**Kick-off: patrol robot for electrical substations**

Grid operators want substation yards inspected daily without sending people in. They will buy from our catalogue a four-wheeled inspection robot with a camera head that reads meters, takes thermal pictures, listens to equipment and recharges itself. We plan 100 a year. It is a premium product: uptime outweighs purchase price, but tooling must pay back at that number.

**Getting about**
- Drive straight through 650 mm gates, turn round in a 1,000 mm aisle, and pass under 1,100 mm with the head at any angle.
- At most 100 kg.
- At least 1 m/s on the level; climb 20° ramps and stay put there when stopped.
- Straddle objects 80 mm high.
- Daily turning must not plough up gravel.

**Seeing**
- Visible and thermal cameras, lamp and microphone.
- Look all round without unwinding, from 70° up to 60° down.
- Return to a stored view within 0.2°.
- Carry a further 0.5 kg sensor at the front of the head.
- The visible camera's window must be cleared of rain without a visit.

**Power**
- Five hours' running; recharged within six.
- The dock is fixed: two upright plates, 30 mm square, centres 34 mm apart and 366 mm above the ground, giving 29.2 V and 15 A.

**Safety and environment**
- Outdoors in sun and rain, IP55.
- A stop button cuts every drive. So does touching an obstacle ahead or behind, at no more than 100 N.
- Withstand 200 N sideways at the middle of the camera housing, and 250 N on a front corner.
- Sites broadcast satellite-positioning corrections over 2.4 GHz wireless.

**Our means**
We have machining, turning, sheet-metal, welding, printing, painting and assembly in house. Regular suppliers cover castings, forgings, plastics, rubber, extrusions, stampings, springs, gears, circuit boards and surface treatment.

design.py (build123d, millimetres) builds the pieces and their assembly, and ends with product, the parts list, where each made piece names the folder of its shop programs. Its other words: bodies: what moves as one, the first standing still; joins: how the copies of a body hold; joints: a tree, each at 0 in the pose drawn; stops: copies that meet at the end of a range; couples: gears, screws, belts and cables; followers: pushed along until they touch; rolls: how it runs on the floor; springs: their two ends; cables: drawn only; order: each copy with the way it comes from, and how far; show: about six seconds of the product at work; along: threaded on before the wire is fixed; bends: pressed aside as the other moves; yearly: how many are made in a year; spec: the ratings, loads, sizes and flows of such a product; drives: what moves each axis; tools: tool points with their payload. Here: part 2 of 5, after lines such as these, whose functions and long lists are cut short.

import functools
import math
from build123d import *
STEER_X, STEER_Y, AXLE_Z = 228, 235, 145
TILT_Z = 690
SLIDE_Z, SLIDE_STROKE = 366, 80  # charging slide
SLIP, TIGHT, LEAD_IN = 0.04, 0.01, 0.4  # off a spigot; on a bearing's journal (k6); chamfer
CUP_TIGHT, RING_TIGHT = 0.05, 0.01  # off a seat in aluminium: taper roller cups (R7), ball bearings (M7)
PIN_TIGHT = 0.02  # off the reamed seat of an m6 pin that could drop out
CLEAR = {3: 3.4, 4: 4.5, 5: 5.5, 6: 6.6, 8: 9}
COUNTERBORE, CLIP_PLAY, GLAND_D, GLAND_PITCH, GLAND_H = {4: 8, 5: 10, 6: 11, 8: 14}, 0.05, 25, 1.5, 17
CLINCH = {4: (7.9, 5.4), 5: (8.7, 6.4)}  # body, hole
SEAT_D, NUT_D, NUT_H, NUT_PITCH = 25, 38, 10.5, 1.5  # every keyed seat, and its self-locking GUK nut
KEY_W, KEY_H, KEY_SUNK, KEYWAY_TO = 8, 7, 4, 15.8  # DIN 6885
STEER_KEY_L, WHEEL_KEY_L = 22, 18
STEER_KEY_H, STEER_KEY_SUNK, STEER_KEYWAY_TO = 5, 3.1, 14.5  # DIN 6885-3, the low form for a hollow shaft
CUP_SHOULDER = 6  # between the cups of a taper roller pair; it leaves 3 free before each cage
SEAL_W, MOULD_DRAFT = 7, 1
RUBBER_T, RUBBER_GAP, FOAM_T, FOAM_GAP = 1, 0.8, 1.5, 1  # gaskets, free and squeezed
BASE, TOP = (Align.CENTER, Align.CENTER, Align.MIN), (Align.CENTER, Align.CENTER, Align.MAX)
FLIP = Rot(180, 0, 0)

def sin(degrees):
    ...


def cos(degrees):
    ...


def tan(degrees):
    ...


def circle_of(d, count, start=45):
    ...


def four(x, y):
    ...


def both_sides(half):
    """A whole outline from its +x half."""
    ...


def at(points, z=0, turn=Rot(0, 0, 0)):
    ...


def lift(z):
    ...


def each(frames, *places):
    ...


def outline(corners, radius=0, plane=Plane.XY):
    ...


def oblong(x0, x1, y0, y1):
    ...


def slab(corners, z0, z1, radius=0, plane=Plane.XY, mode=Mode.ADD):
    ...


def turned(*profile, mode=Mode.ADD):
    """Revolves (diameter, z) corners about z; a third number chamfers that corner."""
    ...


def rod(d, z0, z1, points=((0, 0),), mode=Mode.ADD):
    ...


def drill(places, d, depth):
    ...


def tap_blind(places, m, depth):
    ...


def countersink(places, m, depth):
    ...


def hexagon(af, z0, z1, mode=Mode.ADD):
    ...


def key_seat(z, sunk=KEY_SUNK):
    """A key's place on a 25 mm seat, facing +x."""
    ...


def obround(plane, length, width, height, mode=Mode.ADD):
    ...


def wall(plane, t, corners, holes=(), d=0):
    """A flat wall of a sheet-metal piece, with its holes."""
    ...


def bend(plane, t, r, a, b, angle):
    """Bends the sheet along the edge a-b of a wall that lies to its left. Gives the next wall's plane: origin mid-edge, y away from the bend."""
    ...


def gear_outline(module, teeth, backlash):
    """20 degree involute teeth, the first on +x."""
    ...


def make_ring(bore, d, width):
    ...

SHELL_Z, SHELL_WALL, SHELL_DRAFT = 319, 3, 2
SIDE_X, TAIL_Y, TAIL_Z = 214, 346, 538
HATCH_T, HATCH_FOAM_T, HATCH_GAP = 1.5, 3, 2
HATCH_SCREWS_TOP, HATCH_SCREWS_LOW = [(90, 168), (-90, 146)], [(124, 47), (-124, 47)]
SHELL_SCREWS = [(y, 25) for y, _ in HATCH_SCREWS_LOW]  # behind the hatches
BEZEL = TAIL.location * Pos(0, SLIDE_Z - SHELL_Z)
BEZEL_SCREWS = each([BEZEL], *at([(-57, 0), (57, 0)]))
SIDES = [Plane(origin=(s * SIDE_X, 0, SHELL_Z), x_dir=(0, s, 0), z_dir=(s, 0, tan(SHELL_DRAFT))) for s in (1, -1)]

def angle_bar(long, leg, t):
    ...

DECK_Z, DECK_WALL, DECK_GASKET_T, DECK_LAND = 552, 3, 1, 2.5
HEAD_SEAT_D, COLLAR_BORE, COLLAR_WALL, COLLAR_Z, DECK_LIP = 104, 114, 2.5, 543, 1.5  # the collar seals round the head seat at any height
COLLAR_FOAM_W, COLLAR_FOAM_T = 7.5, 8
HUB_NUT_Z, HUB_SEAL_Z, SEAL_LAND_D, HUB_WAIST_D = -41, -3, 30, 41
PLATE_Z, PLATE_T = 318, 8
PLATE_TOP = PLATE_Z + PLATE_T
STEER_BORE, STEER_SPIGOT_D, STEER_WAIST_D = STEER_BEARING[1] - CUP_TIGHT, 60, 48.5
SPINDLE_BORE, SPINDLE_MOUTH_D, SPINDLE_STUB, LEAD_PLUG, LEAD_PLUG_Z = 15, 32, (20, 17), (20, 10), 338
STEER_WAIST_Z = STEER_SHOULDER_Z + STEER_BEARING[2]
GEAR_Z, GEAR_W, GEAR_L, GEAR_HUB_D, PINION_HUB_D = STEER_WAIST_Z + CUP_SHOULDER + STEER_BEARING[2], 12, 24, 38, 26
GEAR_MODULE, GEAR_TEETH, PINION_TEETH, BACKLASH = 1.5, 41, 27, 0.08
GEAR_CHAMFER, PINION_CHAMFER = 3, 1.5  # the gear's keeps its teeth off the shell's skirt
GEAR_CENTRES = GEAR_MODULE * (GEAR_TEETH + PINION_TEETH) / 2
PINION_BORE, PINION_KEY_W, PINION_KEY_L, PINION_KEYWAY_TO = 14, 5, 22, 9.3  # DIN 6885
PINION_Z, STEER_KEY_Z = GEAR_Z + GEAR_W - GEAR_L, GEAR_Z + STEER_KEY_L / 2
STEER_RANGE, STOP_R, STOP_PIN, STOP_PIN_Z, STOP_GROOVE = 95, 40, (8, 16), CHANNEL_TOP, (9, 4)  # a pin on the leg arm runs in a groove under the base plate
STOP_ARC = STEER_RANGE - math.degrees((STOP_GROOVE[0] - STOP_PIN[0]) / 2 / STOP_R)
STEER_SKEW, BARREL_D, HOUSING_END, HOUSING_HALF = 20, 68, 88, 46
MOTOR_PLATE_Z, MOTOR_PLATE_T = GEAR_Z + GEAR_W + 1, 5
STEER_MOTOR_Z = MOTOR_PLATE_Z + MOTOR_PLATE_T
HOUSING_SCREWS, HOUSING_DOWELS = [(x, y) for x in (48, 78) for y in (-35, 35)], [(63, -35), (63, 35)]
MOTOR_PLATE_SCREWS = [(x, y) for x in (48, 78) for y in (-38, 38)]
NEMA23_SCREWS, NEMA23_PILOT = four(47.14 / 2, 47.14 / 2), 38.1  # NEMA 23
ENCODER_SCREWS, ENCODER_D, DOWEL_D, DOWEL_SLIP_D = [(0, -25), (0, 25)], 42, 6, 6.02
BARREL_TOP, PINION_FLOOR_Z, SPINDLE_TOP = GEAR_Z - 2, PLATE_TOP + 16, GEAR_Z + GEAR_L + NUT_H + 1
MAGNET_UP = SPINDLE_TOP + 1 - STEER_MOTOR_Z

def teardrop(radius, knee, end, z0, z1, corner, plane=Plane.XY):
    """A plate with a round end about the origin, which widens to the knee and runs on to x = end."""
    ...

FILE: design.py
def make_steer_housing():
    with BuildPart() as housing:
        teardrop(BARREL_D / 2, (38, HOUSING_HALF), HOUSING_END, PLATE_TOP, MOTOR_PLATE_Z, 8)
        rod(STEER_SPIGOT_D, PLATE_Z, PLATE_TOP)
        slab(oblong(-50, 38, -60, 60), BARREL_TOP, MOTOR_PLATE_Z, mode=Mode.SUBTRACT)
        slab(oblong(31.5, 82, -25, 25), PINION_FLOOR_Z, MOTOR_PLATE_Z, 12, mode=Mode.SUBTRACT)  # the pinion's room
        rod(STEER_WAIST_D, PLATE_Z, GEAR_Z, mode=Mode.SUBTRACT)
        rod(STEER_BORE, PLATE_Z, STEER_WAIST_Z, mode=Mode.SUBTRACT)
        rod(STEER_BORE, STEER_WAIST_Z + CUP_SHOULDER, GEAR_Z, mode=Mode.SUBTRACT)
        tap_blind(at(HOUSING_SCREWS, PLATE_TOP, FLIP), 8, 15)
        for d, depth in ((DOWEL_D - PIN_TIGHT, 11), (DOWEL_D - 0.2, 12)):
            drill(at(HOUSING_DOWELS, PLATE_TOP, FLIP) + at(HOUSING_DOWELS, MOTOR_PLATE_Z), d, depth)
        tap_blind(at(MOTOR_PLATE_SCREWS, MOTOR_PLATE_Z), 5, 13)
    return housing.part


def make_steer_motor_plate():
    with BuildPart() as plate:
        teardrop(26, (38, HOUSING_HALF), HOUSING_END, 0, MOTOR_PLATE_T, 8)
        rod(ENCODER_D, 0, MOTOR_PLATE_T, mode=Mode.SUBTRACT)
        rod(DOWEL_SLIP_D, 0, MOTOR_PLATE_T, HOUSING_DOWELS, Mode.SUBTRACT)
        rod(NEMA23_PILOT, 0, MOTOR_PLATE_T, [(GEAR_CENTRES, 0)], Mode.SUBTRACT)
        countersink([Pos(GEAR_CENTRES, 0) * p for p in at(NEMA23_SCREWS, 0, FLIP)], 4, MOTOR_PLATE_T)
        rod(CLEAR[5], 0, MOTOR_PLATE_T, MOTOR_PLATE_SCREWS, Mode.SUBTRACT)
        rod(3, 0, MOTOR_PLATE_T, ENCODER_SCREWS, Mode.SUBTRACT)
    return plate.part


def spur(teeth, bevel, hub, bore, key, key_to):
    tip, edge = GEAR_MODULE * (teeth + 2), 2 * bevel
    with BuildPart() as gear:
        extrude(gear_outline(GEAR_MODULE, teeth, BACKLASH), amount=GEAR_W, dir=(0, 0, 1))
        turned((tip - edge, GEAR_W), (tip + edge, GEAR_W - edge), (tip + edge, GEAR_W), mode=Mode.SUBTRACT)
        rod(hub, GEAR_W, GEAR_L)
        keyed_bore(bore, key, key_to, 0, GEAR_L)
    return gear.part


def keyed_bore(bore, key, key_to, z0, z1):
    turned((0, z0), (bore + 2 * LEAD_IN, z0), (bore, z0 + LEAD_IN), (bore, z1 - LEAD_IN), (bore + 2 * LEAD_IN, z1), (0, z1), mode=Mode.SUBTRACT)
    slab(oblong(0, key_to, -key / 2, key / 2), z0, z1, mode=Mode.SUBTRACT)


def make_steer_gear():
    return spur(GEAR_TEETH, GEAR_CHAMFER, GEAR_HUB_D, SEAT_D, KEY_W, STEER_KEYWAY_TO)


def make_steer_pinion():
    return spur(PINION_TEETH, PINION_CHAMFER, PINION_HUB_D, PINION_BORE, PINION_KEY_W, PINION_KEYWAY_TO)


def stepper_stack(side, corner, z0, z1):
    half = side / 2
    slab(both_sides([(half - corner, -half), (half, corner - half), (half, half - corner), (half - corner, half)]), z0, z1)


def make_steer_motor():
    """Gearbox, stepper and encoder, standing on the flange's face."""
    with BuildPart() as motor:
        stepper_stack(57, 2, 0, 8)
        rod(NEMA23_PILOT - SLIP, -2, 0)
        rod(56, 8, 44)
        stepper_stack(56.4, 7, 44, 85)
        rod(40, 85, 98)
        slab(oblong(26, 34, -8, 8), 70, 82, 1)  # keyed socket
        rod(17, -2, 12, mode=Mode.SUBTRACT)
        rod(4, 0, 8, NEMA23_SCREWS, Mode.SUBTRACT)
    return motor.part


def make_steer_shaft():
    shoulder, end = GEAR_Z + GEAR_W - STEER_MOTOR_Z, PINION_Z + 0.3 - STEER_MOTOR_Z
    with BuildPart() as shaft:
        turned((4, end), (PINION_BORE - 0.02, end, LEAD_IN), (PINION_BORE - 0.02, shoulder), (16.9, shoulder), (16.9, 11.9), (0, 11.9), (0, end + 10), (4, end + 10))
        obround(Plane(origin=(4, 0, (end + shoulder) / 2), x_dir=(0, 0, 1), z_dir=(1, 0, 0)), PINION_KEY_L, PINION_KEY_W - 0.02, PINION_KEY_W)
    return shaft.part


def make_steer_encoder():
    """Its skirt is a pilot in the motor plate."""
    with BuildPart() as cap:
        obround(Plane.XY.rotated((0, 0, 90)), 58, 10, 2)
        turned((0, -3), (ENCODER_D - SLIP, -3, LEAD_IN), (ENCODER_D - SLIP, MAGNET_UP + 15, 2), (0, MAGNET_UP + 15))
        turned((0, -3), (39.5, -3), (39.5, MAGNET_UP), (31, MAGNET_UP), (31, MAGNET_UP + 8), (0, MAGNET_UP + 8), mode=Mode.SUBTRACT)
        rod(SPINDLE_STUB[0] + 1, 0, MAGNET_UP + 15, mode=Mode.SUBTRACT)
        rod(CLEAR[3], 0, 2, ENCODER_SCREWS, Mode.SUBTRACT)
    return cap.part


def make_encoder_magnet():
    return make_ring(SPINDLE_STUB[0], 30, 7.5)


# ---- frame and belly tub
CORNER_SIGNS = [(-1, -1), (1, -1), (-1, 1), (1, 1)]
CORNER_NAMES = ["front right", "front left", "rear right", "rear left"]
CORNERS = [Pos(sx * STEER_X, sy * STEER_Y) * Rot(0, 0, 90 - 90 * sx) for sx, sy in CORNER_SIGNS]
STEERS = [corner * Rot(0, 0, 180 + sx * sy * STEER_SKEW) for corner, (sx, sy) in zip(CORNERS, CORNER_SIGNS)]
PLATE_POD = [(205, 149), (262.5, 191), (262.5, 258.5), (240, 282.5)]
PLATE_HALF = [(22, -311.5), (66, -307.5), (110, -299), (138, -292.5), (168, -282.5), *[(x, -y) for x, y in reversed(PLATE_POD)], *PLATE_POD, (127.5, 282.5), (91.5, 337)]  # 6 inside the shell
# The plate's seal is a hollow profile, 10 high when free: its 4 of squeeze outlast the shell's scatter (1.7) and its growth in the sun (0.9). It is drawn to end inside the shell's wall
PLATE_CORNER_R, PLATE_NOOK_R, PLATE_SEAL_T, TUB_SEAL, TUB_SEAL_T = 5, 12, 8.5, (204, 149, 10), 4
SHEET_T, SHEET_R = 2, 2
SET_BACK = SHEET_T + SHEET_R
BELLY_Z, KEEL_X, KEEL_Y, KEEL_END_T, KEEL_SCREWS = 190, 82, 272, 3, four(94, 170) + four(94, 255)
SPONSON_X, SPONSON_Y, SPONSON_SIDE, SPONSON_END = 176, 54, 80, 54  # floor, and the slopes of its walls
BALLAST, BALLAST_X, BALLAST_SCREWS = (70, 100, 50), 139, [(139, -30), (139, 30)]  # a block on each sponson's floor; it goes in past the keel's flange
# The pack is a drawer with the door as its front. It runs on two strips and under two rails, and comes out rearward between the drive covers and the bumper, however the wheels are steered
BATTERY, BATTERY_PLAY, BATTERY_RAIL, BATTERY_STRIP, BATTERY_STRIP_X = (152, 510, 90), 1, (500, 20, 3), (25, 2), 55
BATTERY_Z, DOOR_Y = BELLY_Z + SHEET_T + BATTERY_STRIP[1], KEEL_Y + KEEL_END_T + HATCH_GAP
BATTERY_AT, BATTERY_PLUG = Pos(0, DOOR_Y - BATTERY[1] / 2, BATTERY_Z), (50, 70, 32, 14, 10)  # x, height, width, thickness, length
RAIL_Y, RAIL_Z = KEEL_Y - 2 - BATTERY_RAIL[0] / 2, BATTERY_Z + BATTERY[2] + BATTERY_PLAY + BATTERY_RAIL[2]
RAILS = [Pos(s * (KEEL_X - SHEET_T), RAIL_Y, RAIL_Z) * Rot(0, 0, -90 * s) * FLIP for s in (1, -1)]
SOCKET, SOCKET_AT, SOCKET_WAY, SOCKET_WAY_D = ((56, 36, 68), [(-14, -10), (-14, 10)]), Pos(BATTERY_PLUG[0], -252, PLATE_Z), (10, 0), 26
DOOR_AT = Plane(origin=(0, DOOR_Y, BATTERY_Z + BATTERY[2] / 2), x_dir=(-1, 0, 0), z_dir=(0, 1, 0)).location  # z runs rearward from the door's inner face, y is up
DOOR_HALF, DOOR_T, DOOR_SEAL_W = [(83, -51), (83, -41), (96, -28), (96, 51)], 4, 5
DOOR_SCREWS, BATTERY_SCREWS = [(x, y) for x in (-89, 89) for y in (-19, 39)], four(60, 28)
BATTERY_THREADS = each([BATTERY_AT.inverse() * DOOR_AT], *at(BATTERY_SCREWS))
HANDLE, HANDLE_SCREWS = (96, 40, 8), [(-48, 0), (48, 0)]
PLATE_WINDOW = oblong(-72, 72, -153, 153)
TRAY_X, TRAY_Y, TRAY_Z, TRAY_SCREWS = 83, 150, 406, four(95, 125)
TOWER_X, TOWER_Y, TOWER_Z, TOWER_T, TOWER_R, TOWER_SCREWS = 112, 85, 530, 3, 4, four(129, 65)
TOWER_PLATE_X, TOWER_PLATE_T, TOWER_WAY_D, TOWER_PORTAL = 100, 8, 70, [(86, 334), (86, 480), (66, 500)]
TOWER_TOP = TOWER_Z + TOWER_PLATE_T
HEAD_SEAT_SCREWS, TOWER_GAP = circle_of(92, 4), 170
TAB_W, TAB_SCREW_X = 32, 194
TAB_SCREWS = [(TAB_SCREW_X, -8), (TAB_SCREW_X, 8)]
TABS = [Rot(0, 0, turn) * Pos(0, y) for turn in (0, 180) for y, _ in HATCH_SCREWS_LOW]
TAB_NUTS = [SIDES[0].location * Pos(0, points[0][1], -SHELL_WALL - SHEET_T) * FLIP for points in (HATCH_SCREWS_LOW, SHELL_SCREWS)]
FRONT_BUMPER_Y, REAR_BUMPER_Y = 384, 400  # both stand proud of the tyres
BUMPER_T, BUMPER_R, BUMPER_KNEE, BUMPER_END = 3, 4, 120, (274, 347)
BUMPER_LOW, BUMPER_ARCH, BUMPER_LEDGE, BUMPER_TOP, BUMPER_TIP = 281, 292, 344, 352, 331
BUMPER_FACE, FRONT_LEDGE, REAR_LEDGE = Plane(origin=(0, 0, 0), x_dir=(-1, 0, 0), z_dir=(0, 1, 0)), 52, 38
BUMPERS = [Pos(0, -FRONT_BUMPER_Y), Pos(0, REAR_BUMPER_Y) * Rot(0, 0, 180)]  # y runs inward from the face
RIB_Z, RIB_T, RIB_END, RIB_RUN, RIB_DEEP, RIB_TANG = 300, 4, 8, 100, 48, (8, 74)  # a rib carries the wings; its two tangs hold the springs and press the switches
# Each bumper floats: its brackets slide on the pegs of two guides, against two springs. About 75 N opens a switch after 1 mm, and the slots end the travel
BRACKET_X, BRACKET_W, BRACKET, BRACKET_PLAY, BUMPER_TRAVEL = 89, 46, (100, 25, 6), 0.3, 5
BRACKET_SCREWS, BUMPER_SCREW_Z, BRACKET_Z = [(-12, 90), (12, 90)], (323, 331.5), PLATE_Z - BRACKET_PLAY - BRACKET[2]
BUMPER_GUIDE, BUMPER_GUIDE_Z, PEG_D, PEG_SCREW_Z = (56, 100), 293, 10, 300
BUMPER_SPRING, SPRING_POCKET_D = (1.2, 12, 34, 50), 13  # wire, outside, fitted and free; it presses with 23 to 30 N
BUMP_THREAD, BUMP_STROKE = (10, 1), 6
BUMP_SWITCH = Pos(0, BUMPER_GUIDE[1], RIB_Z + RIB_T / 2) * Rot(-90, 0, 0)  # z runs inward from the guide's back
BUMP_NOSE, BUMP_TIP, BUMP_HEAD = RIB_DEEP + BUMPER_SPRING[2] - BUMPER_GUIDE[1], RIB_TANG[1] - BUMPER_GUIDE[1], 6
# A range sensor at each end looks out under the bumper, 13 to 58 degrees down: it sees low obstacles and drops from 0.1 to 1.2 m ahead
FLOOR_SENSOR, FLOOR_SENSOR_W, FLOOR_SENSOR_SCREWS = [(-15, 0), (-15, -8), (-5, -22), (8, -22), (8, 0)], 40, [(-12, 0), (12, 0)]
FLOOR_SENSORS = each(BUMPERS, Pos(0, 94, PLATE_Z))
PLATE_GLAND_X = 51
PLATE_GLANDS = each(FLOOR_SENSORS, Pos(PLATE_GLAND_X, 0, PLATE_T))
BRACKETS = each(BUMPERS, Pos(-BRACKET_X, 0), Pos(BRACKET_X, 0))
BUMPER_SCREWS = [lift(z) * Rot(90, 0, 0) for z in BUMPER_SCREW_Z]

# ---- bought electronics: size, and the tapped holes underneath or the holes in the flanges
WHEEL_DRIVER, STEER_DRIVER, FLANGE_W, FLANGE_T = ((54, 84, 46), four(20, 47)), ((54, 84, 34), four(20, 47)), 10, 3
COMPUTER, RADIO = ((148, 104, 50), four(60, 40)), ((110, 76, 30), four(46, 28))
INERTIAL_UNIT, CONTACTOR, SAFETY_RELAY = ((70, 32, 24), [(-28, 0), (28, 0)]), ((44, 56, 58), [(0, -20), (0, 20)]), ((45, 80, 75), [(0, -30), (0, 30)])
WHEEL_DRIVERS, STEER_DRIVERS = ([Pos(s * 169, y, PLATE_TOP) for s in (-1, 1)] for y in (54, -54))  # just behind the hatches
COMPUTER_AT, RADIO_AT, INERTIAL_AT = Pos(0, -85, TRAY_Z), Pos(-29, -232, PLATE_TOP), Pos(0, -173, PLATE_TOP)
CONTACTOR_AT, RELAY_AT = Pos(70, 190, PLATE_TOP), Pos(-68, 205, PLATE_TOP)
POWER_BOARD, POWER_BOARD_HOLES, POWER_BOARD_AT, BOARD_T = (140, 100), four(64, 44), Pos(0, 70, TRAY_Z + 8), 1.6
FUSE_PEG_X, FUSE_PEG_D = 21, 2.4  # the ATO fuse holders' pegs
POWER_OUTLETS = {"left wheels": (52, 28), "right wheels": (52, 14), "left steering": (44, 1), "right steering": (44, -11), "computer": (-44, 28), "radio": (-44, 17), "head": (-44, 6), "relay": (-44, -5)}
POWER_PLUGS = {"battery plus": (-26, 42), "to contactor": (-10, 42), "from contactor": (10, 42), "battery minus": (50, 42), "charger": (-63, -18), "inlet": (-63, -29),
               "signals": (-16, -44), "nose sensors": (-34, -44), "tail sensors": (-52, -44), "strip": (14, -44), "lamp": (26, -44), "slide": (46, -44)}


def under(unit, *places):
    return [place * Pos(x, y) for place in places for x, y in unit[1]]


DRIVER_SCREWS = under(WHEEL_DRIVER, *WHEEL_DRIVERS) + under(STEER_DRIVER, *STEER_DRIVERS)
PLATE_TAPPED = {4: each(TABS, *at(TAB_SCREWS, PLATE_TOP)) + DRIVER_SCREWS, 5: at(KEEL_SCREWS + TRAY_SCREWS, PLATE_TOP) + each(BRACKETS, *at(BRACKET_SCREWS, PLATE_TOP)), 6: at(TOWER_SCREWS, PLATE_TOP)}
PLATE_UNIT_SCREWS = under(RADIO, RADIO_AT) + under(INERTIAL_UNIT, INERTIAL_AT) + under(CONTACTOR, CONTACTOR_AT) + under(SAFETY_RELAY, RELAY_AT)
SOCKET_SCREWS, SENSOR_SCREWS = under(SOCKET, SOCKET_AT * lift(PLATE_T)), each(FLOOR_SENSORS, *at(FLOOR_SENSOR_SCREWS, PLATE_T))

# ---- charging slide; z runs rearward from the guide's front face, y is up
GUIDE_Y, GUIDE_T, GUIDE_HALF, GUIDE_ROD_X, GUIDE_ROD_L, CONTACT_X = 189, 35, 44, 33, 140, 17
CARRIER_Z, CARRIER_T, CARRIER_SECTION = 45, 95, (41, 13, 6)  # half width, half height, corner; it is longer than the stroke, and never leaves its seal
CARRIER_FACE, CAP_T, CAP_SCREWS = CARRIER_Z + CARRIER_T, 5, four(28, 8.5)
CONTACT_D, CONTACT_PROUD, CONTACT_TRAVEL, CONTACT_POCKET_D, CONTACT_COLLAR = 14, 6, 4, 17.6, 6
CONTACT_LEAD_IN = (0.7, 30)  # the pocket's mouth eases the O-ring in: width, and angle to the axis
CONTACT_TAIL, CONTACT_CUP, CONTACT_GROOVE, CONTACT_SPRING = (7.8, 10), (4.2, 8), (15, 2), (1.2, 13, 14, 22)  # the spring: wire, outside, fitted and free; it presses with 22 to 33 N
CONTACT_POCKET, CONTACT_WAY_D = CONTACT_COLLAR + CONTACT_SPRING[2], CONTACT_D + 0.2
BEZEL_WALL, BEZEL_FLANGE, BEZEL_Z, SLIDE_SEAL_W = 1.5, (64, 22, 3), CARRIER_FACE - 10, 8
SLIDE = Plane(origin=(0, GUIDE_Y, SLIDE_Z), x_dir=(-1, 0, 0), z_dir=(0, 1, 0)).location
GUIDE_SCREWS, PUSHER_SCREWS = [(x, GUIDE_Y + GUIDE_T / 2) for x in (-30, 30)], [(0, -10), (0, 10)]
GUIDE_RODS, CONTACTS = [(-GUIDE_ROD_X, 0), (GUIDE_ROD_X, 0)], [(-CONTACT_X, 0), (CONTACT_X, 0)]
GUIDE_BORE, GUIDE_ROD_SEAT, GUIDE_ROD_SUNK, GUIDE_ROD_SCREW_Z, PUSH_ROD_SCREW_Z, CONTACT_HOLE = 8.1, 8.1, 10, 43.5, 42, 6.5
GUIDE_HOLES = [(7, CONTACTS), (11, [(0, 0)]), (CLEAR[3], PUSHER_SCREWS)]  # for the contacts' leads, the push rod and its screws
GUIDE_FOOT_SCREWS = [Pos(x, PLATE_TOP - SLIDE_Z, GUIDE_T / 2) * Rot(90, 0, 0) for x, _ in GUIDE_SCREWS]


def plate_plan():
    corners = [Vector(corner) for corner in both_sides(PLATE_HALF)]
    with BuildSketch(mode=Mode.PRIVATE) as plan:
        Polygon(*both_sides(PLATE_HALF), align=None)
        for (a, b), (_, c) in edges_of(edges_of(corners)):
            fillet(plan.vertices().sort_by_distance(b)[0], PLATE_CORNER_R if (b - a).cross(c - b).Z > 0 else PLATE_NOOK_R)
    return plan.sketch


def make_base_plate():
    plan = plate_plan()
    with BuildPart() as plate:
        extrude(lift(PLATE_Z) * plan, amount=PLATE_T)
        rod(STEER_SPIGOT_D + 0.6, PLATE_Z, PLATE_TOP, four(STEER_X, STEER_Y), Mode.SUBTRACT)
        slab(PLATE_WINDOW, PLATE_Z, PLATE_TOP, 6, mode=Mode.SUBTRACT)
        for corner in CORNERS:
            with BuildSketch(Plane(corner * lift(PLATE_Z))):
                SlotArc(Edge.make_circle(STOP_R, start_angle=180 - STOP_ARC, end_angle=180 + STOP_ARC), STOP_GROOVE[0])
            extrude(amount=STOP_GROOVE[1], mode=Mode.SUBTRACT)
        countersink([steer * p for steer in STEERS for p in at(HOUSING_SCREWS, PLATE_Z, FLIP)], 8, PLATE_T)
        drill([steer * p for steer in STEERS for p in at(HOUSING_DOWELS, PLATE_TOP)], DOWEL_SLIP_D, PLATE_T)
        for m, places in PLATE_TAPPED.items():
            drill(places, m, PLATE_T)
        drill(PLATE_UNIT_SCREWS + SOCKET_SCREWS + SENSOR_SCREWS, CLEAR[4], PLATE_T)
        countersink(at(GUIDE_SCREWS, PLATE_Z, FLIP), 6, PLATE_T)
        drill(PLATE_GLANDS, GLAND_D, PLATE_T)
        drill([SOCKET_AT * Pos(*SOCKET_WAY, PLATE_T)], SOCKET_WAY_D, PLATE_T)
    return plate.part


def make_plate_seal():
    plate = plate_plan()
    with BuildPart() as seal:
        with BuildSketch(Plane.XY.offset(PLATE_TOP)):
            add(plate)
            offset(amount=PLATE_SEAL_T)
            add(plate, mode=Mode.SUBTRACT)
        extrude(amount=-PLATE_T)
    return seal.part


def make_tub_seal():
    x, y, wide = TUB_SEAL
    with BuildPart() as seal:
        slab(oblong(KEEL_X + 21, x, -y, y), PLATE_Z - TUB_SEAL_T, PLATE_Z)
        slab(oblong(KEEL_X, x - wide, wide - y, y - wide), PLATE_Z - TUB_SEAL_T, PLATE_Z, mode=Mode.SUBTRACT)
    return seal.part


def edges_of(corners):
    return list(zip(corners, [*corners[1:], corners[0]]))


def relieved(a, b, by):
    """An edge, shortened at both ends for the corner reliefs."""
    way = (Vector(b) - Vector(a)).normalized() * by
    return Vector(a) + way, Vector(b) - way


def door_way(grow, z0, z1, mode, up=0):
    x, y = (size / 2 + BATTERY_PLAY + grow for size in BATTERY[::2])
    slab(oblong(-x, x, up - y, up + y), z0, z1, 4 + grow, mode=mode)


def make_keel():
    t, r, floor = SHEET_T, SHEET_R, Plane.XY.offset(BELLY_Z)
    x, y, high = KEEL_X - SET_BACK, KEEL_Y, PLATE_Z - BELLY_Z - 2 * SET_BACK
    with BuildPart() as keel:
        wall(floor, t, oblong(-x, x, -y, y))
        for s in (1, -1):
            side = bend(floor, t, r, (s * x, -s * y), (s * x, s * y), 90)
            wall(side, t, oblong(-y, y, 0, high))
            wall(bend(side, t, r, (y, high), (-y, high), -90), t, oblong(-y, y, 0, 18))
        drill(at(KEEL_SCREWS, PLATE_Z), CLEAR[5], t)
    return keel.part


KEEL_END_TOP = [(KEEL_X, PLATE_Z - 8), (KEEL_X + 6, PLATE_Z - SHEET_T), (KEEL_X + 6, PLATE_Z)]


def make_keel_end():
    """Welded all round to the keel's front end, it closes the tub."""
    with BuildPart() as end:
        with BuildSketch():
            add(outline(both_sides([(KEEL_X, BELLY_Z), *KEEL_END_TOP])))
            fillet(vertices().group_by(Axis.Y)[0], SET_BACK)
        extrude(amount=KEEL_END_T)
    return end.part


def make_door_frame():
    """Welded all round to the keel's rear end."""
    up = DOOR_AT.position.Z
    with BuildPart() as frame:
        slab(both_sides([*[(x, up + y) for x, y in DOOR_HALF], KEEL_END_TOP[-1]]), 0, KEEL_END_T)
        door_way(0, 0, KEEL_END_T, Mode.SUBTRACT, up)
        rod(CLINCH[5][1], 0, KEEL_END_T, [(x, up + y) for x, y in DOOR_SCREWS], Mode.SUBTRACT)
    return frame.part


def make_battery_rail():
    return angle_bar(*BATTERY_RAIL)


def make_battery_strip():
    with BuildPart() as strip:
        Box(BATTERY_STRIP[0], BATTERY_RAIL[0], BATTERY_STRIP[1], align=BASE)
    return strip.part


def make_battery_door():
    with BuildPart() as door:
        slab(both_sides(DOOR_HALF), 0, DOOR_T, 4)
        rod(CLEAR[5], 0, DOOR_T, DOOR_SCREWS, Mode.SUBTRACT)
        rod(CLEAR[6], 0, DOOR_T, BATTERY_SCREWS, Mode.SUBTRACT)
        countersink(HANDLE_HOLES, 5, DOOR_T)
    return door.part


HANDLE_HOLES = at(HANDLE_SCREWS, 0, FLIP)


def make_handle():
    span, high, d = HANDLE
    with BuildPart() as handle:
        with BuildLine(Plane.XZ) as bow:
            FilletPolyline((-span / 2, 0), (-span / 2, high - d / 2), (span / 2, high - d / 2), (span / 2, 0), radius=10)
        with BuildSketch(Pos(-span / 2, 0)):
            Circle(d / 2)
        sweep(path=bow.wire())
        rod(5, 0, 10, HANDLE_SCREWS, Mode.SUBTRACT)
    return handle.part


def make_door_gasket():
    with BuildPart() as gasket:
        door_way(DOOR_SEAL_W, 0, HATCH_FOAM_T, Mode.ADD)
        door_way(0, 0, HATCH_FOAM_T, Mode.SUBTRACT)
    return gasket.part


def make_sponson():
    """A fairing outside the sealed tub; it drains at its corners."""
    t, r, floor, high = SHEET_T, SHEET_R, Plane.XY.offset(BELLY_Z), PLATE_Z - SHEET_T - 0.3 - BELLY_Z
    along = lambda slope, h: (h - t - r * (1 - cos(slope))) / sin(slope)
    out = lambda slope, h: r * sin(slope) + along(slope, h) * cos(slope) - 0.3
    plan, half = oblong(KEEL_X, SPONSON_X, -SPONSON_Y, SPONSON_Y), (SPONSON_X - 1 - KEEL_X) / 2
    with BuildPart() as sponson:
        wall(floor, t, plan)
        side = bend(floor, t, r, *relieved(plan[1], plan[2], 1), SPONSON_SIDE)
        wall(side, t, both_sides([(SPONSON_Y - 1, 0), *[(SPONSON_Y + out(SPONSON_END, h), along(SPONSON_SIDE, h)) for h in (7, high)]]))
        for s in (1, -1):
            end = bend(floor, t, r, *[(x, s * SPONSON_Y) for x in (SPONSON_X - 1, KEEL_X)[::s]], SPONSON_END)
            wall(end, t, [(-s * half, 0), (s * half, 0), *[(s * (half + 1 + out(SPONSON_SIDE, h)), along(SPONSON_END, h)) for h in (7, high)], (-s * half, along(SPONSON_END, high))])
        rod(CLEAR[6], BELLY_Z, BELLY_Z + t, BALLAST_SCREWS, Mode.SUBTRACT)
    return sponson.part


def make_ballast():
    (w, long, high), low = BALLAST, BELLY_Z + SHEET_T
    with BuildPart() as block:
        slab(oblong(BALLAST_X - w / 2, BALLAST_X + w / 2, -long / 2, long / 2), low, low + high)
        tap_blind(at(BALLAST_SCREWS, low, FLIP), 6, 12)
    return block.part


def hat(x, y, z, t, r, foot, sides=(1, -1)):
    """A top at height z on legs, their feet turned outward on the base plate; with one leg, half of it."""
    top, half, leg = Plane.XY.offset(z - t), x - t - r, z - PLATE_TOP - 2 * (t + r)
    wall(top, t, oblong(-half if -1 in sides else TOWER_GAP / 2, half, -y, y))
    for s in sides:
        side = bend(top, t, r, (s * half, -s * y), (s * half, s * y), -90)
        wall(side, t, oblong(-y, y, 0, leg))
        wall(bend(side, t, r, (y, leg), (-y, leg), 90), t, oblong(-y, y, 0, foot))


def make_tray():
    with BuildPart() as tray:
        hat(TRAY_X, TRAY_Y, TRAY_Z, SHEET_T, SHEET_R, 18)
        drill(at(TRAY_SCREWS, PLATE_TOP + SHEET_T), CLEAR[5], SHEET_T)
        drill(under(COMPUTER, COMPUTER_AT), CLEAR[4], SHEET_T)
        drill([POWER_BOARD_AT * p for p in at(POWER_BOARD_HOLES, -8)], 4.2, SHEET_T)
    return tray.part


def make_tower_half():
    with BuildPart() as tower:
        hat(TOWER_X, TOWER_Y, TOWER_Z, TOWER_T, TOWER_R, 24, sides=(1,))
        drill(at(TOWER_SCREWS[:2], PLATE_TOP + TOWER_T), CLEAR[6], TOWER_T)
        slab(oblong(-55, 55, 390, 505), 0, TOWER_X + 1, 20, Plane.YZ, Mode.SUBTRACT)  # hand and cable hole
    return tower.part


def make_tower_web():
    """A portal over the tray; two of them, welded across the halves, take the head's side loads."""
    foot, *arch = TOWER_PORTAL
    with BuildPart() as web:
        slab(both_sides([*arch[::-1], foot, (TOWER_X, foot[1]), (TOWER_X, TOWER_Z - TOWER_R), (TOWER_PLATE_X, TOWER_TOP)]), 0, TOWER_T)
    return web.part


def make_tower_plate():
    with BuildPart() as plate:
        slab(oblong(-TOWER_PLATE_X, TOWER_PLATE_X, -TOWER_Y, TOWER_Y), 0, TOWER_PLATE_T)
        rod(TOWER_WAY_D, 0, TOWER_PLATE_T, mode=Mode.SUBTRACT)
        rod(CLEAR[6], 0, TOWER_PLATE_T, HEAD_SEAT_SCREWS, Mode.SUBTRACT)
    return plate.part


def make_shell_tab():
    t, r, foot, half = SHEET_T, SHEET_R, Plane.XY.offset(PLATE_TOP), TAB_W / 2
    heel = SIDE_X - (PLATE_TOP + SET_BACK - SHELL_Z) * tan(SHELL_DRAFT) - (SHELL_WALL + SET_BACK) / cos(SHELL_DRAFT)
    with BuildPart() as tab:
        wall(foot, t, oblong(TAB_SCREW_X - 9, heel, -half, half), TAB_SCREWS, CLEAR[4])
        wall(bend(foot, t, r, (heel, -half), (heel, half), 90 + SHELL_DRAFT), t, both_sides([(half, 0), (half, 40), (half - 7, 47)]))
        drill(TAB_NUTS, CLINCH[4][1], t)
    return tab.part


def bumper_wing(y):
    """Sweep and length of the wings of a bumper whose middle stands at y."""
    run, back = BUMPER_END[0] - BUMPER_KNEE, y - BUMPER_END[1]
    return round(math.degrees(math.atan2(back, run))), round(math.hypot(run, back))


def make_bumper(y, deep):
    t, r, back, face, (angle, long) = BUMPER_T, BUMPER_R, BUMPER_T + BUMPER_R, BUMPER_FACE, bumper_wing(y)
    knee, ledge, top, end = BUMPER_KNEE, BUMPER_LEDGE - back, BUMPER_TOP - back, long - back
    middle = (BUMPER_ARCH + ledge) / 2
    with BuildPart() as bumper:
        wall(face, t, oblong(-knee, knee, BUMPER_ARCH, ledge), [(x, z) for x in (-BRACKET_X, BRACKET_X) for z in BUMPER_SCREW_Z], CLEAR[4])
        wall(bend(face, t, r, (knee - 14, ledge), (14 - knee, ledge), 90), t, both_sides([(knee - 14, 0), (knee - 14, deep - 12), (knee - 26, deep)]))
        for s in (1, -1):
            wing = bend(face, t, r, *[(s * knee, z) for z in (BUMPER_ARCH, ledge)[::s]], angle)
            on = lambda *points: [(s * (middle - z), run) for run, z in points][::s]
            wall(wing, t, on((0, BUMPER_ARCH), (30, BUMPER_ARCH), (70, BUMPER_LOW), (end, BUMPER_TIP - 3), (end, top), (30, top), (0, ledge)))
            wide = (end - 31) / 2
            wall(bend(wing, t, r, *on((end - 1, top), (30, top)), 90), t, oblong(-wide, wide, 0, 13))
            wide = (top - BUMPER_TIP + 2) / 2
            wall(bend(wing, t, r, *on((end, BUMPER_TIP - 3), (end, top - 1)), 90), t, oblong(-wide, wide, 0, 13))
    return bumper.part


def make_bumper_rib(y):
    angle, _ = bumper_wing(y)
    knee = BUMPER_KNEE + BUMPER_R * tan(angle / 2)
    tip_x, tip_y = knee + RIB_RUN * cos(angle), BUMPER_T + RIB_RUN * sin(angle)
    with BuildPart() as rib:
        slab(both_sides([(knee, BUMPER_T), (tip_x, tip_y), (tip_x, tip_y + RIB_END), (knee, RIB_DEEP)]), RIB_Z, RIB_Z + RIB_T, 2)
        for x in (-BRACKET_X, BRACKET_X):
            slab(oblong(x - RIB_TANG[0] / 2, x + RIB_TANG[0] / 2, BUMPER_T + 1, RIB_TANG[1]), RIB_Z, RIB_Z + RIB_T, 1)
    return rib.part


def make_bumper_bracket():
    (long, high, t), y, z, wide = BRACKET, BUMPER_T, BRACKET_Z, PEG_D + 4 * BRACKET_PLAY
    with BuildPart() as bracket:
        slab([(y, z), (y + long, z), (y + long, z + t), (y + t, z + t), (y + t, z + high), (y, z + high)], -BRACKET_W / 2, BRACKET_W / 2, plane=Plane.YZ)
        for x, peg in BRACKET_SCREWS:  # wide enough for the bumper to give at one end alone
            slab(oblong(x - wide / 2, x + wide / 2, peg - PEG_D / 2 - BUMPER_TRAVEL, peg + PEG_D / 2), z, z + t, PEG_D / 2 - 1, mode=Mode.SUBTRACT)
        drill(BUMPER_SCREWS, 4, BUMPER_T + t)
    return bracket.part


def make_bumper_guide():
    front, back = BUMPER_GUIDE
    with BuildPart() as guide:
        slab(oblong(-BRACKET_W / 2, BRACKET_W / 2, front, back), BUMPER_GUIDE_Z, BRACKET_Z, 3)
        rod(PEG_D, BRACKET_Z, PLATE_Z, BRACKET_SCREWS)
        rod(CLEAR[5], BUMPER_GUIDE_Z, PLATE_Z, BRACKET_SCREWS, Mode.SUBTRACT)
        rod(COUNTERBORE[5], BUMPER_GUIDE_Z, PEG_SCREW_Z, BRACKET_SCREWS, Mode.SUBTRACT)
        drill([BUMP_SWITCH], BUMP_THREAD[0], -BUMP_NOSE)
        drill([BUMP_SWITCH * lift(BUMP_NOSE)], SPRING_POCKET_D, back - front)
    return guide.part


def make_bumper_spring():
    wire, d, fitted, _ = BUMPER_SPRING
    return make_ring(d - 2 * wire, d, fitted)


def make_bump_switch():
    with BuildPart() as case:
        turned((0, 0), (0, BUMP_NOSE), (BUMP_THREAD[0], BUMP_NOSE, 0.6), (BUMP_THREAD[0], 0))
        hexagon(13, 0, BUMP_HEAD)
        drill([lift(BUMP_NOSE) * FLIP], 4.1, 8 + BUMP_STROKE)
    return case.part


def make_bump_plunger():
    with BuildPart() as plunger:
        turned((0, BUMP_TIP), (4, BUMP_TIP, 0.6), (4, BUMP_NOSE + 8), (0, BUMP_NOSE + 8))
    return plunger.part

def make_floor_sensor():
    with BuildPart() as sensor:
        slab(FLOOR_SENSOR, -FLOOR_SENSOR_W / 2, FLOOR_SENSOR_W / 2, plane=Plane.YZ)
        drill(at(FLOOR_SENSOR_SCREWS), 4, 10)
    return sensor.part


def battery_plug(grow, place, mode):
    """The blind-mating plug, from a place toward -y."""
    _, _, w, high, long = BATTERY_PLUG
    with Locations(place):
        Box(w + 2 * grow, long, high + 2 * grow, align=(Align.CENTER, Align.MAX, Align.CENTER), mode=mode)


def make_battery():
    w, long, high = BATTERY
    with BuildPart() as battery:
        slab(oblong(-w / 2, w / 2, 0, high), -long / 2, long / 2, 5, Plane.XZ)
        chamfer(battery.edges().group_by(Axis.Y)[0], 4)  # lead-in
        battery_plug(0, Pos(BATTERY_PLUG[0], -long / 2, BATTERY_PLUG[1]), Mode.ADD)
        chamfer(battery.edges().group_by(Axis.Y)[0], 2.5)
        slab(oblong(-35, 35, -55, 55), high - 6, high, 8, mode=Mode.SUBTRACT)
        slab(oblong(-12, 12, -55, 55), high - 3, high - 1)  # its carrying strap, over the centre of mass
        drill(BATTERY_THREADS, 6, 12)
    return battery.part


def make_battery_socket():
    """It hangs under the base plate."""
    (w, long, high), screws = SOCKET
    with BuildPart() as body:
        slab(oblong(-w / 2, w / 2, -long / 2, long / 2), -high, 0, 2)
        battery_plug(0.3, Pos(0, long / 2, BATTERY_Z + BATTERY_PLUG[1] - PLATE_Z), Mode.SUBTRACT)
        drill(at(screws), 4, 10)
    return body.part


def make_unit(unit, fins=0, flanged=False):
    """A cased electronic unit, with a keyed socket strip at each end of its top."""
    (w, long, high), screws = unit
    with BuildPart() as case:
        slab(oblong(-w / 2, w / 2, -long / 2, long / 2), 0, high, 3)
        if fins:
            with Locations((0, 0, high)), GridLocations((w - 6) / fins, 0, fins, 1):
                Box(0.55 * (w - 6) / fins, long - 32, 8, align=TOP, mode=Mode.SUBTRACT)
        with Locations(*at([(0, long / 2 - 7), (0, 7 - long / 2)], high)):
            Box(w - 8, 9, 5, align=BASE)
        if flanged:
            slab(oblong(-w / 2, w / 2, -long / 2 - FLANGE_W, long / 2 + FLANGE_W), 0, FLANGE_T, 3)
        rod(CLEAR[4] if flanged else 4, 0, 10, screws, Mode.SUBTRACT)
    return case.part


def board(size, holes, pegs=()):
    with BuildPart() as laminate:
        Box(*size, BOARD_T, align=BASE)
        rod(3.2, 0, BOARD_T, holes, Mode.SUBTRACT)
        for peg in pegs:
            rod(FUSE_PEG_D, 0, BOARD_T, [peg], Mode.SUBTRACT)
    return laminate.part


def make_power_board():
    return board(POWER_BOARD, POWER_BOARD_HOLES, [(FUSE_PEG_X, POWER_OUTLETS[name][1]) for name in ("left wheels", "right wheels")])


def make_slide_guide():
    low = PLATE_TOP - SLIDE_Z
    with BuildPart() as guide:
        slab(oblong(-GUIDE_HALF, GUIDE_HALF, low, 18), 0, GUIDE_T, 3)
        for d, points in [(GUIDE_BORE, GUIDE_RODS), *GUIDE_HOLES]:
            rod(d, 0, GUIDE_T, points, Mode.SUBTRACT)
        tap_blind(GUIDE_FOOT_SCREWS, 6, 20)
    return guide.part


def carrier_section(grow, z0, z1, plane=Plane.XY, mode=Mode.ADD):
    x, y, corner = (size + grow for size in CARRIER_SECTION)
    slab(oblong(-x, x, -y, y), z0, z1, corner, plane, mode)


def make_slide_bezel():
    """Lines the port in the tail. It centres itself on the carrier, and is then screwed down."""
    x, y, t = BEZEL_FLANGE
    outer = TAIL_Y - GUIDE_Y
    with BuildPart() as bezel:
        slab(oblong(-x, x, -y, y), 0, t, 12, Plane(BEZEL))
        carrier_section(FOAM_GAP + BEZEL_WALL, BEZEL_Z, outer - 0.5, Plane(SLIDE))
        carrier_section(FOAM_GAP, BEZEL_Z, outer + 5, Plane(SLIDE), Mode.SUBTRACT)
        drill(each(BEZEL_SCREWS, lift(t)), CLEAR[5], t)
    return bezel.part


def make_slide_seal():
    with BuildPart() as seal:
        carrier_section(FOAM_GAP, 0, SLIDE_SEAL_W)
        carrier_section(FOAM_GAP - FOAM_T, 0, SLIDE_SEAL_W, mode=Mode.SUBTRACT)
    return seal.part


def make_contact_carrier():
    wide, angle = CONTACT_LEAD_IN
    with BuildPart() as carrier:
        carrier_section(0, 0, CARRIER_T)
        rod(GUIDE_ROD_SEAT, 0, GUIDE_ROD_SUNK, GUIDE_RODS, Mode.SUBTRACT)
        rod(CLEAR[4], 0, CARRIER_T, GUIDE_RODS, Mode.SUBTRACT)
        rod(COUNTERBORE[4], GUIDE_ROD_SCREW_Z, CARRIER_T, GUIDE_RODS, Mode.SUBTRACT)
        rod(CONTACT_HOLE, 0, CARRIER_T, CONTACTS, Mode.SUBTRACT)
        rod(CLEAR[5], 0, CARRIER_T, mode=Mode.SUBTRACT)
        rod(COUNTERBORE[5], PUSH_ROD_SCREW_Z, CARRIER_T, mode=Mode.SUBTRACT)
        drill(at(CONTACTS, CARRIER_T), CONTACT_POCKET_D, CONTACT_POCKET)
        with Locations(*at(CONTACTS, CARRIER_T)):
            Cone(CONTACT_POCKET_D / 2, CONTACT_POCKET_D / 2 + wide, wide / tan(angle), align=TOP, mode=Mode.SUBTRACT)
        tap_blind(at(CAP_SCREWS, CARRIER_T), 3, 9)
    return carrier.part


def make_contact_cap():
    with BuildPart() as cap:
        carrier_section(-0.5, 0, CAP_T)
        rod(CONTACT_WAY_D, 0, CAP_T, CONTACTS, Mode.SUBTRACT)
        countersink(at(CAP_SCREWS, CAP_T), 3, CAP_T)
    return cap.part


def make_charging_contact():
    """A sprung plunger; its collar stops behind the cap at z = 0, and its lead is soldered into the tail."""
    (tail, long), (cup, deep), (groove, wide), collar, nose = CONTACT_TAIL, CONTACT_CUP, CONTACT_GROOVE, CONTACT_POCKET_D - 0.2, CAP_T + CONTACT_PROUD
    end = -CONTACT_COLLAR - long
    with BuildPart() as contact:
        turned((0, end + deep), (cup, end + deep), (cup, end), (tail, end, 0.3), (tail, -CONTACT_COLLAR), (collar, -CONTACT_COLLAR, LEAD_IN), (collar, 0), (CONTACT_D, 0), (CONTACT_D, nose, 1.5), (0, nose))
        turned(*oblong(groove, collar, (-CONTACT_COLLAR - wide) / 2, (wide - CONTACT_COLLAR) / 2), mode=Mode.SUBTRACT)
    return contact.part


def make_contact_spring():
    wire, d, fitted, _ = CONTACT_SPRING
    return make_ring(d - 2 * wire, d, fitted)


def make_pin(d, length):
    with BuildPart() as pin:
        turned((0, 0), (d, 0, 0.5), (d, length, 0.5), (0, length))
    return pin.part


def make_guide_rod():
    with BuildPart() as guide:
        turned((4, 0), (8, 0, 0.5), (8, -GUIDE_ROD_L, 0.5), (0, -GUIDE_ROD_L), (0, -10), (4, -10))
    return guide.part


def make_pusher_case():
    with BuildPart() as case:
        turned((10.1, 0), (28, 0, 0.5), (28, -116, 2), (0, -116), (0, -SLIDE_STROKE - 14), (14.1, -SLIDE_STROKE - 14), (14.1, -8), (10.1, -8))
        rod(20, -116, -56, [(0, -22)])  # its motor
        drill(at(PUSHER_SCREWS), 3, 7)
    return case.part


def make_pusher_rod():
    with BuildPart() as ram:
        turned((0, -SLIDE_STROKE - 14), (14, -SLIDE_STROKE - 14), (14, -SLIDE_STROKE - 8), (10, -SLIDE_STROKE - 8), (10, CARRIER_Z), (5, CARRIER_Z), (5, CARRIER_Z - 11), (0, CARRIER_Z - 11))
    return ram.part


# ---- pan base, spindle and pedestal
PAN_BASE_D, PAN_BASE_TOP, NECK_D, NECK_Z, NECK_SCREWS = 140, 574, 44, 566, circle_of(32, 4)
PAN_BASE_Z, PAN_BASE_RELIEF = DECK_Z + 3, (130, 2)  # clear of the deck by the formed shell's scatter
HEAD_SEAT_BORE, HEAD_SEAT_TOP, HEAD_SEAT_PLAY, SEAT_DOWEL, SEAT_DOWEL_AT = 80, 568, 0.06, (4, 12), circle_of(92, 1, 112.5)
PAN_BASE_HUB_D, SEAT_DOWEL_HOLE = HEAD_SEAT_BORE - 2, (4.1, 3.5)
PAN_SCREWS = [Rot(0, 0, turn) * Pos(PAN_BASE_D / 2, 0, (PAN_BASE_Z + HEAD_SEAT_TOP) / 2) * Rot(0, 90, 0) for turn in range(0, 360, 90)]  # the head comes off from outside
PAN_SCREW_SEATS = each(PAN_SCREWS, lift((HEAD_SEAT_D - PAN_BASE_D) / 2))
PED_X, PED_Z, PED_R, PED_WALL, PED_EDGE_R, CAST_DRAFT, CAST_STOCK = 78, 582, 72, 6, 14, 1.5, 2.5
PED_SEAM = [(52, PED_Z - 10), (52, 610), (26, 680), (26, TILT_Z + PED_R + 10)]  # y, z
PED_SCREWS = [(x, z, y) for x in (-66, 66) for z, y in ((601, 52), (742, 26))]  # x, z, and y of the seam there
BEHIND_SEAM, PED_COVER_SEAT = [(-PED_SEAM[0][0], 500), *[(-y, z) for y, z in PED_SEAM[1:3]], (-PED_SEAM[-1][0], 850), (100, 850), (100, 500)], 3
PED_STOCK = 3  # on foot and sides at the parting; the draft takes half of it
PED_SEAL_W, PED_SEAL_T, PED_SEAL_GAP = 4, 3, 2  # foam on the milled seam: its width, free and squeezed
BEHIND_SEAL = [(y - PED_SEAL_GAP, z) for y, z in BEHIND_SEAM]
PED_FLOOR_Z, PED_PAD_X = 590, 69  # seats of the two worm frames
PANEL_X, PANEL_Z, PANEL_H = 47, (624, 750), 2
PAN_BEARING, TILT_BEARING, WORM_BEARING = (25, 47, 12), (25, 37, 7), (8, 22, 7)  # 6005, 6805, 708 A
CLIP_47 = (41, 49.5, 1.75)  # DIN 472: bore as fitted, groove, thickness
PAN_BORE, BOSS_BORE, WORM_BORE = (ring[1] - RING_TIGHT for ring in (PAN_BEARING, TILT_BEARING, WORM_BEARING))
PAN_CLIP_Z = PED_FLOOR_Z + PAN_BEARING[2]
PAN_HUB_Z = PAN_CLIP_Z + CLIP_47[2] + PAN_BEARING[2]
PAN_FRAME_SPIGOT_D, PAN_FRAME_SCREWS, CABLE_BORE = 56, four(28, 26), 13
BOSS_X, BOSS_W, BOSS_LOW, BOSS_EDGE_R, BOSS_SPIGOT_D = 118, 48, 595, 4, 33
BOSS_SCREWS, BOSS_SCREW_X = [(21, -14), (21, 14)], 102  # behind the cheeks
TILT_BEARING_X, TILT_SHIM_T, BOSS_RELIEF_D, TILT_SPACER = 101, 1, 34, (25.1, 28)  # the seals lie outside the bearings
TILT_CLIP_X = TILT_BEARING_X + TILT_BEARING[2] + TILT_SHIM_T
BOSS_WAY_D, BOSS_SPIGOT_X, BOSS_POCKET_AT, BOSS_POCKET_X = 29, PED_PAD_X - 3, 58, PED_X + 30
TILT_SCREWS, TILT_BORE, PAN_BASE_WAY_D = circle_of(17.5, 4), 9, 20
TILT_DOWELS, TILT_DOWEL, TILT_DOWEL_SUNK, TILT_DOWEL_SLIP_D = circle_of(17.5, 2, 0), (3, 10), 6.5, 3.02
TILT_DOWEL_SLOT = 3.6  # the lower dowel only clocks the cradle: it lies in a slot that points at the upper one
HEAD_BOARD, HEAD_BOARD_HOLES = (96, 40), four(43, 15)
HEAD_PLUGS = {"slip ring": (-34, 15), "cameras": (-19.5, 15), "pan": (-8, 15), "tilt": (16, 15), "pan angle": (43, 2.6), "tilt angle": (43, -8.6)}
HEAD_BOARD_AT = Plane(origin=(0, -62, 617), x_dir=(-1, 0, 0), z_dir=(0, 1, 0)).location

# ---- worm drive, alike for pan and tilt; the wheel's middle is the origin, the worm lies along x
WORM_MODULE, WORM_D, WORM_L, WHEEL_TEETH, WHEEL_W, WHEEL_HUB = 1, 16, 24, 60, 10, 14
WORM_LEAD, WORM_CENTRES = math.pi * WORM_MODULE, (WORM_D + WORM_MODULE * WHEEL_TEETH) / 2
PAN_WHEEL_Z, TILT_WHEEL_X = PAN_HUB_Z + WHEEL_HUB, 45
PAN_TOP_Z = PAN_WHEEL_Z + WHEEL_W / 2 + NUT_H + 1
EAR_IN, EAR_OUT, EAR_HALF, STEPPER_PLATE_T, TILT_FOOT_T = 21, 28, 14, 3, 7
BELT_CENTRES, PULLEY_END, PULLEY_OD, PULLEY_HUB = 48.9, 51, {16: 9.68, 48: 30.05}, {16: 14, 48: 19}  # GT2, 164 long
NEMA17_SCREWS, NEMA17_PILOT = four(15.5, 15.5), 22  # NEMA 17
STEPPER_SCREWS, BELT_TAKE_UP = NEMA17_SCREWS[1:], 2  # three screws hold a stepper: the pan motor's fourth corner lies behind the tilt wheel, out of a key's reach
EAR_SCREWS = four(10.5, 10.5)
CLIP_25 = (23.9, 30, 1.2)  # DIN 471: groove, outside, thickness
WHEEL_D, WHEEL_HUB_D, WHEEL_BORE, WHEEL_KEY_Z, WHEEL_BACKLASH = 63, 40, SEAT_D + 0.02, -4.5, 0.05
ANGLE_RING_D, ANGLE_RING_W, READ_HEAD_T, READ_HEAD_SCREWS = 50, 8, 4, [Pos(x, EAR_OUT, -20.5) * Rot(-90, 0, 0) for x in (-16, 16)]
# The worm's shoulders bear on two angular contact bearings, face to face. Stepper plate and cap back the outer rings, through shims that are chosen to leave no end play
WORM_NECK_D, WORM_SHIM, WORM_WAY_D = 11, (16, 21.9, 0.5), 12
WORM_TAIL, PAN_LEDGE_Z = EAR_OUT - WORM_SHIM[2], -24.5
WORM_SHOULDER = WORM_TAIL - WORM_BEARING[2]
WORM_FLAT, WORM_FLAT_L, SET_SCREW_L = 3.5, 7, 5  # the pulley's set screw bears on a flat, so far from the axis
TILT_GROOVE_W, TILT_PORT_D, TILT_PORT = 1.3, 8.5, Pos(-SEAT_D / 2, 0, 87) * Rot(0, -90, 0)  # the head's leads enter at the port
TILT_ENDS = (TILT_WHEEL_X - BOSS_X - 1, TILT_WHEEL_X + BOSS_X + 1)
TILT_GROOVES = (TILT_WHEEL_X - TILT_CLIP_X - TILT_GROOVE_W, WHEEL_W / 2, TILT_WHEEL_X + TILT_CLIP_X)
WORM = Plane(origin=(0, -WORM_CENTRES, 0), x_dir=(0, 1, 0), z_dir=(1, 0, 0)).location
STEPPER = WORM * Pos(0, BELT_CENTRES, EAR_OUT)
PAN_DRIVE = Pos(0, 0, PAN_WHEEL_Z)
TILT_DRIVE = Plane(origin=(TILT_WHEEL_X, 0, TILT_Z), x_dir=(0, 0, -1), z_dir=(-1, 0, 0)).location
BOSSES = [Plane(origin=(0, 0, TILT_Z), x_dir=(0, 0, -1), z_dir=(s, 0, 0)).location for s in (1, -1)]  # z outward along the tilt axis, x down


def make_head_seat():
    d, (dowel, _) = HEAD_SEAT_D - HEAD_SEAT_PLAY, SEAT_DOWEL
    with BuildPart() as seat:
        turned((HEAD_SEAT_BORE, TOWER_TOP), (d, TOWER_TOP), (d, HEAD_SEAT_TOP, 1), (HEAD_SEAT_BORE, HEAD_SEAT_TOP, LEAD_IN))
        tap_blind(at(HEAD_SEAT_SCREWS, TOWER_TOP, FLIP), 6, 14)
        drill(PAN_SCREW_SEATS, 5, (HEAD_SEAT_D - HEAD_SEAT_BORE) / 2 + 1)
        drill(at(SEAT_DOWEL_AT, HEAD_SEAT_TOP), dowel, 10)
    return seat.part


def pan_base_turning():
    (relief, deep), low = PAN_BASE_RELIEF, PAN_BASE_Z
    with BuildPart() as base:
        turned((relief, low + deep), (relief, low), (PAN_BASE_D, low), (PAN_BASE_D, HEAD_SEAT_TOP), (PAN_BASE_D - 6, PAN_BASE_TOP - 2), (PAN_BASE_D - 14, PAN_BASE_TOP),
               (NECK_D, PAN_BASE_TOP, LEAD_IN), (NECK_D, NECK_Z), (PAN_BASE_WAY_D, NECK_Z), (PAN_BASE_WAY_D, low + deep))
    return base.part


def make_pan_base():
    """A cap that goes over the head seat, and shelters the deck's collar."""
    turning, low = pan_base_turning(), PAN_BASE_Z
    with BuildPart() as base:
        add(turning)
        turned(*oblong(PAN_BASE_HUB_D, HEAD_SEAT_D, low, HEAD_SEAT_TOP), mode=Mode.SUBTRACT)
        drill(at(SEAT_DOWEL_AT, HEAD_SEAT_TOP, FLIP), *SEAT_DOWEL_HOLE)
        drill(at(NECK_SCREWS, NECK_Z), CLEAR[5], NECK_Z - low)
        countersink(PAN_SCREWS, 5, (PAN_BASE_D - HEAD_SEAT_D) / 2 + 1)
    return base.part


def make_pan_gasket():
    return make_ring(HEAD_SEAT_D, HEAD_SEAT_D + 2 * COLLAR_FOAM_W, COLLAR_FOAM_T)


def make_pan_spindle():
    with BuildPart() as spindle:
        turned((CABLE_BORE, NECK_Z), (NECK_D - SLIP, NECK_Z, 0.8), (NECK_D - SLIP, PED_Z - 0.5, 0.5), (SEAL_LAND_D, PED_Z - 0.5), (SEAL_LAND_D, PED_FLOOR_Z, LEAD_IN), (SEAT_D, PED_FLOOR_Z),
               (SEAT_D, PAN_TOP_Z, 1), (CABLE_BORE, PAN_TOP_Z))
        obround(key_seat(PAN_WHEEL_Z + WHEEL_KEY_Z), WHEEL_KEY_L, KEY_W, KEY_H, Mode.SUBTRACT)
        tap_blind(at(NECK_SCREWS, NECK_Z, FLIP), 5, 8)
    return spindle.part


def make_slip_ring():
    with BuildPart() as stator:
        turned((0, -24), (12.5, -24, 0.5), (12.5, 0), (22, 0), (22, 2), (6.1, 2), (6.1, -2), (8.1, -2), (8.1, -20), (0, -20))
    return stator.part


def make_slip_rotor():
    with BuildPart() as rotor:
        turned((0, -19.95), (8, -19.95), (8, -2.05), (6, -2.05), (6, 8, 0.5), (0, 8))
    return rotor.part


def pedestal_side(grow=0):
    """The pedestal from the side: upright to the tilt axis, and round about it."""
    r, low = PED_R + grow, PED_Z - grow
    with BuildSketch(Plane.YZ, mode=Mode.PRIVATE) as side:
        with BuildLine():
            Polyline((-r, TILT_Z), (-r, low), (r, low), (r, TILT_Z))
            ThreePointArc((r, TILT_Z), (0, TILT_Z + r), (-r, TILT_Z))
        make_face()
        fillet(side.vertices().group_by(Axis.Y)[0], PED_EDGE_R + 7 + grow)
    return side.sketch


def drafted(corners, radius, depth, sign, mode):
    """A prism through the parting at y = 0 that narrows (sign 1) or widens (-1) toward both ends."""
    for way in (1, -1):
        rings = []
        for y in (0, depth):
            with BuildSketch(Plane.XZ.offset(way * y), mode=Mode.PRIVATE) as ring:
                add(outline(corners))
                if y:
                    offset(amount=-sign * y * tan(CAST_DRAFT), kind=Kind.INTERSECTION)
                fillet(ring.vertices(), radius)
            rings.append(ring.sketch)
        loft(rings, ruled=True, mode=mode)


@functools.cache
def pedestal_casting():
    x, low, top, room = PED_X + PED_STOCK, PED_Z - PED_STOCK, TILT_Z + PED_R, PED_X - PED_WALL
    with BuildPart() as casting:
        drafted(oblong(-x, x, low, top + 1), PED_EDGE_R + 4, 60, 1, Mode.ADD)
        slab(both_sides([(y + CAST_STOCK, z) for y, z in PED_SEAM]), -100, 100, plane=Plane.YZ, mode=Mode.INTERSECT)
        with BuildPart(mode=Mode.INTERSECT):
            extrude(pedestal_side(), amount=100, both=True)
            slab(oblong(-100, 100, -60, 60), low - 1, TILT_Z)
        drafted(both_sides([(59, PED_Z + PED_WALL), (59, 607), (room, 614), (room, 729), (59, 736), (59, top - 11)]), 3, 60, -1, Mode.SUBTRACT)
        drafted(oblong(-38, 38, PED_Z + 1, PED_FLOOR_Z + CAST_STOCK), 2, 33, 1, Mode.ADD)
        for s in (1, -1):
            drafted(oblong(s * (PED_PAD_X - CAST_STOCK), s * (PED_X - 1), TILT_Z - 28, TILT_Z + 27), 2, 24, 1, Mode.ADD)
    return casting.part


def make_pedestal():
    casting = pedestal_casting()
    with BuildPart() as pedestal:
        add(casting)
        slab(oblong(-PED_X, PED_X, -100, 100), PED_Z, 800, mode=Mode.INTERSECT)
        slab(both_sides(PED_SEAM), -100, 100, plane=Plane.YZ, mode=Mode.INTERSECT)
        slab(oblong(-45, 45, -40, 40), PED_FLOOR_Z, PED_FLOOR_Z + 5, mode=Mode.SUBTRACT)
        slab(oblong(-PED_PAD_X, PED_PAD_X, -40, 40), TILT_Z - 30, TILT_Z + 30, mode=Mode.SUBTRACT)
        rod(PAN_FRAME_SPIGOT_D, PED_Z, PED_FLOOR_Z, mode=Mode.SUBTRACT)
        countersink(at(PAN_FRAME_SCREWS, PED_Z, FLIP), 5, PED_FLOOR_Z - PED_Z)
        drill([boss * Pos(0, 0, PED_X) for boss in BOSSES], BOSS_SPIGOT_D, PED_X - PED_PAD_X)
        for boss, d in zip(BOSSES, (CLEAR[5], 5)):  # the left boss's screws go on into the tilt frame
            drill(each([boss], *at(BOSS_SCREWS, PED_X)), d, PED_X - PED_PAD_X)
        tap_blind([Rot(0, 0, turn) * p for turn in (0, 180) for p in cover_screws(0)], 4, 10)
    return pedestal.part


def cover_screws(out):
    return [Pos(x, -y - out, z) * Rot(90, 0, 0) for x, z, y in PED_SCREWS]


def pedestal_skin(inset):
    with BuildPart(mode=Mode.PRIVATE) as skin:
        extrude(pedestal_side(-inset), amount=PED_X + 5, both=True)
        for s in (1, -1):
            split(bisect_by=Plane(origin=(s * (PED_X - inset), -PED_SEAM[-1][0], 0), z_dir=(-s, tan(MOULD_DRAFT), 0)))
        fillet(skin.edges().filter_by(lambda e: abs(e.center().X) > PANEL_X), PED_EDGE_R - 3 - inset)
    return skin.part
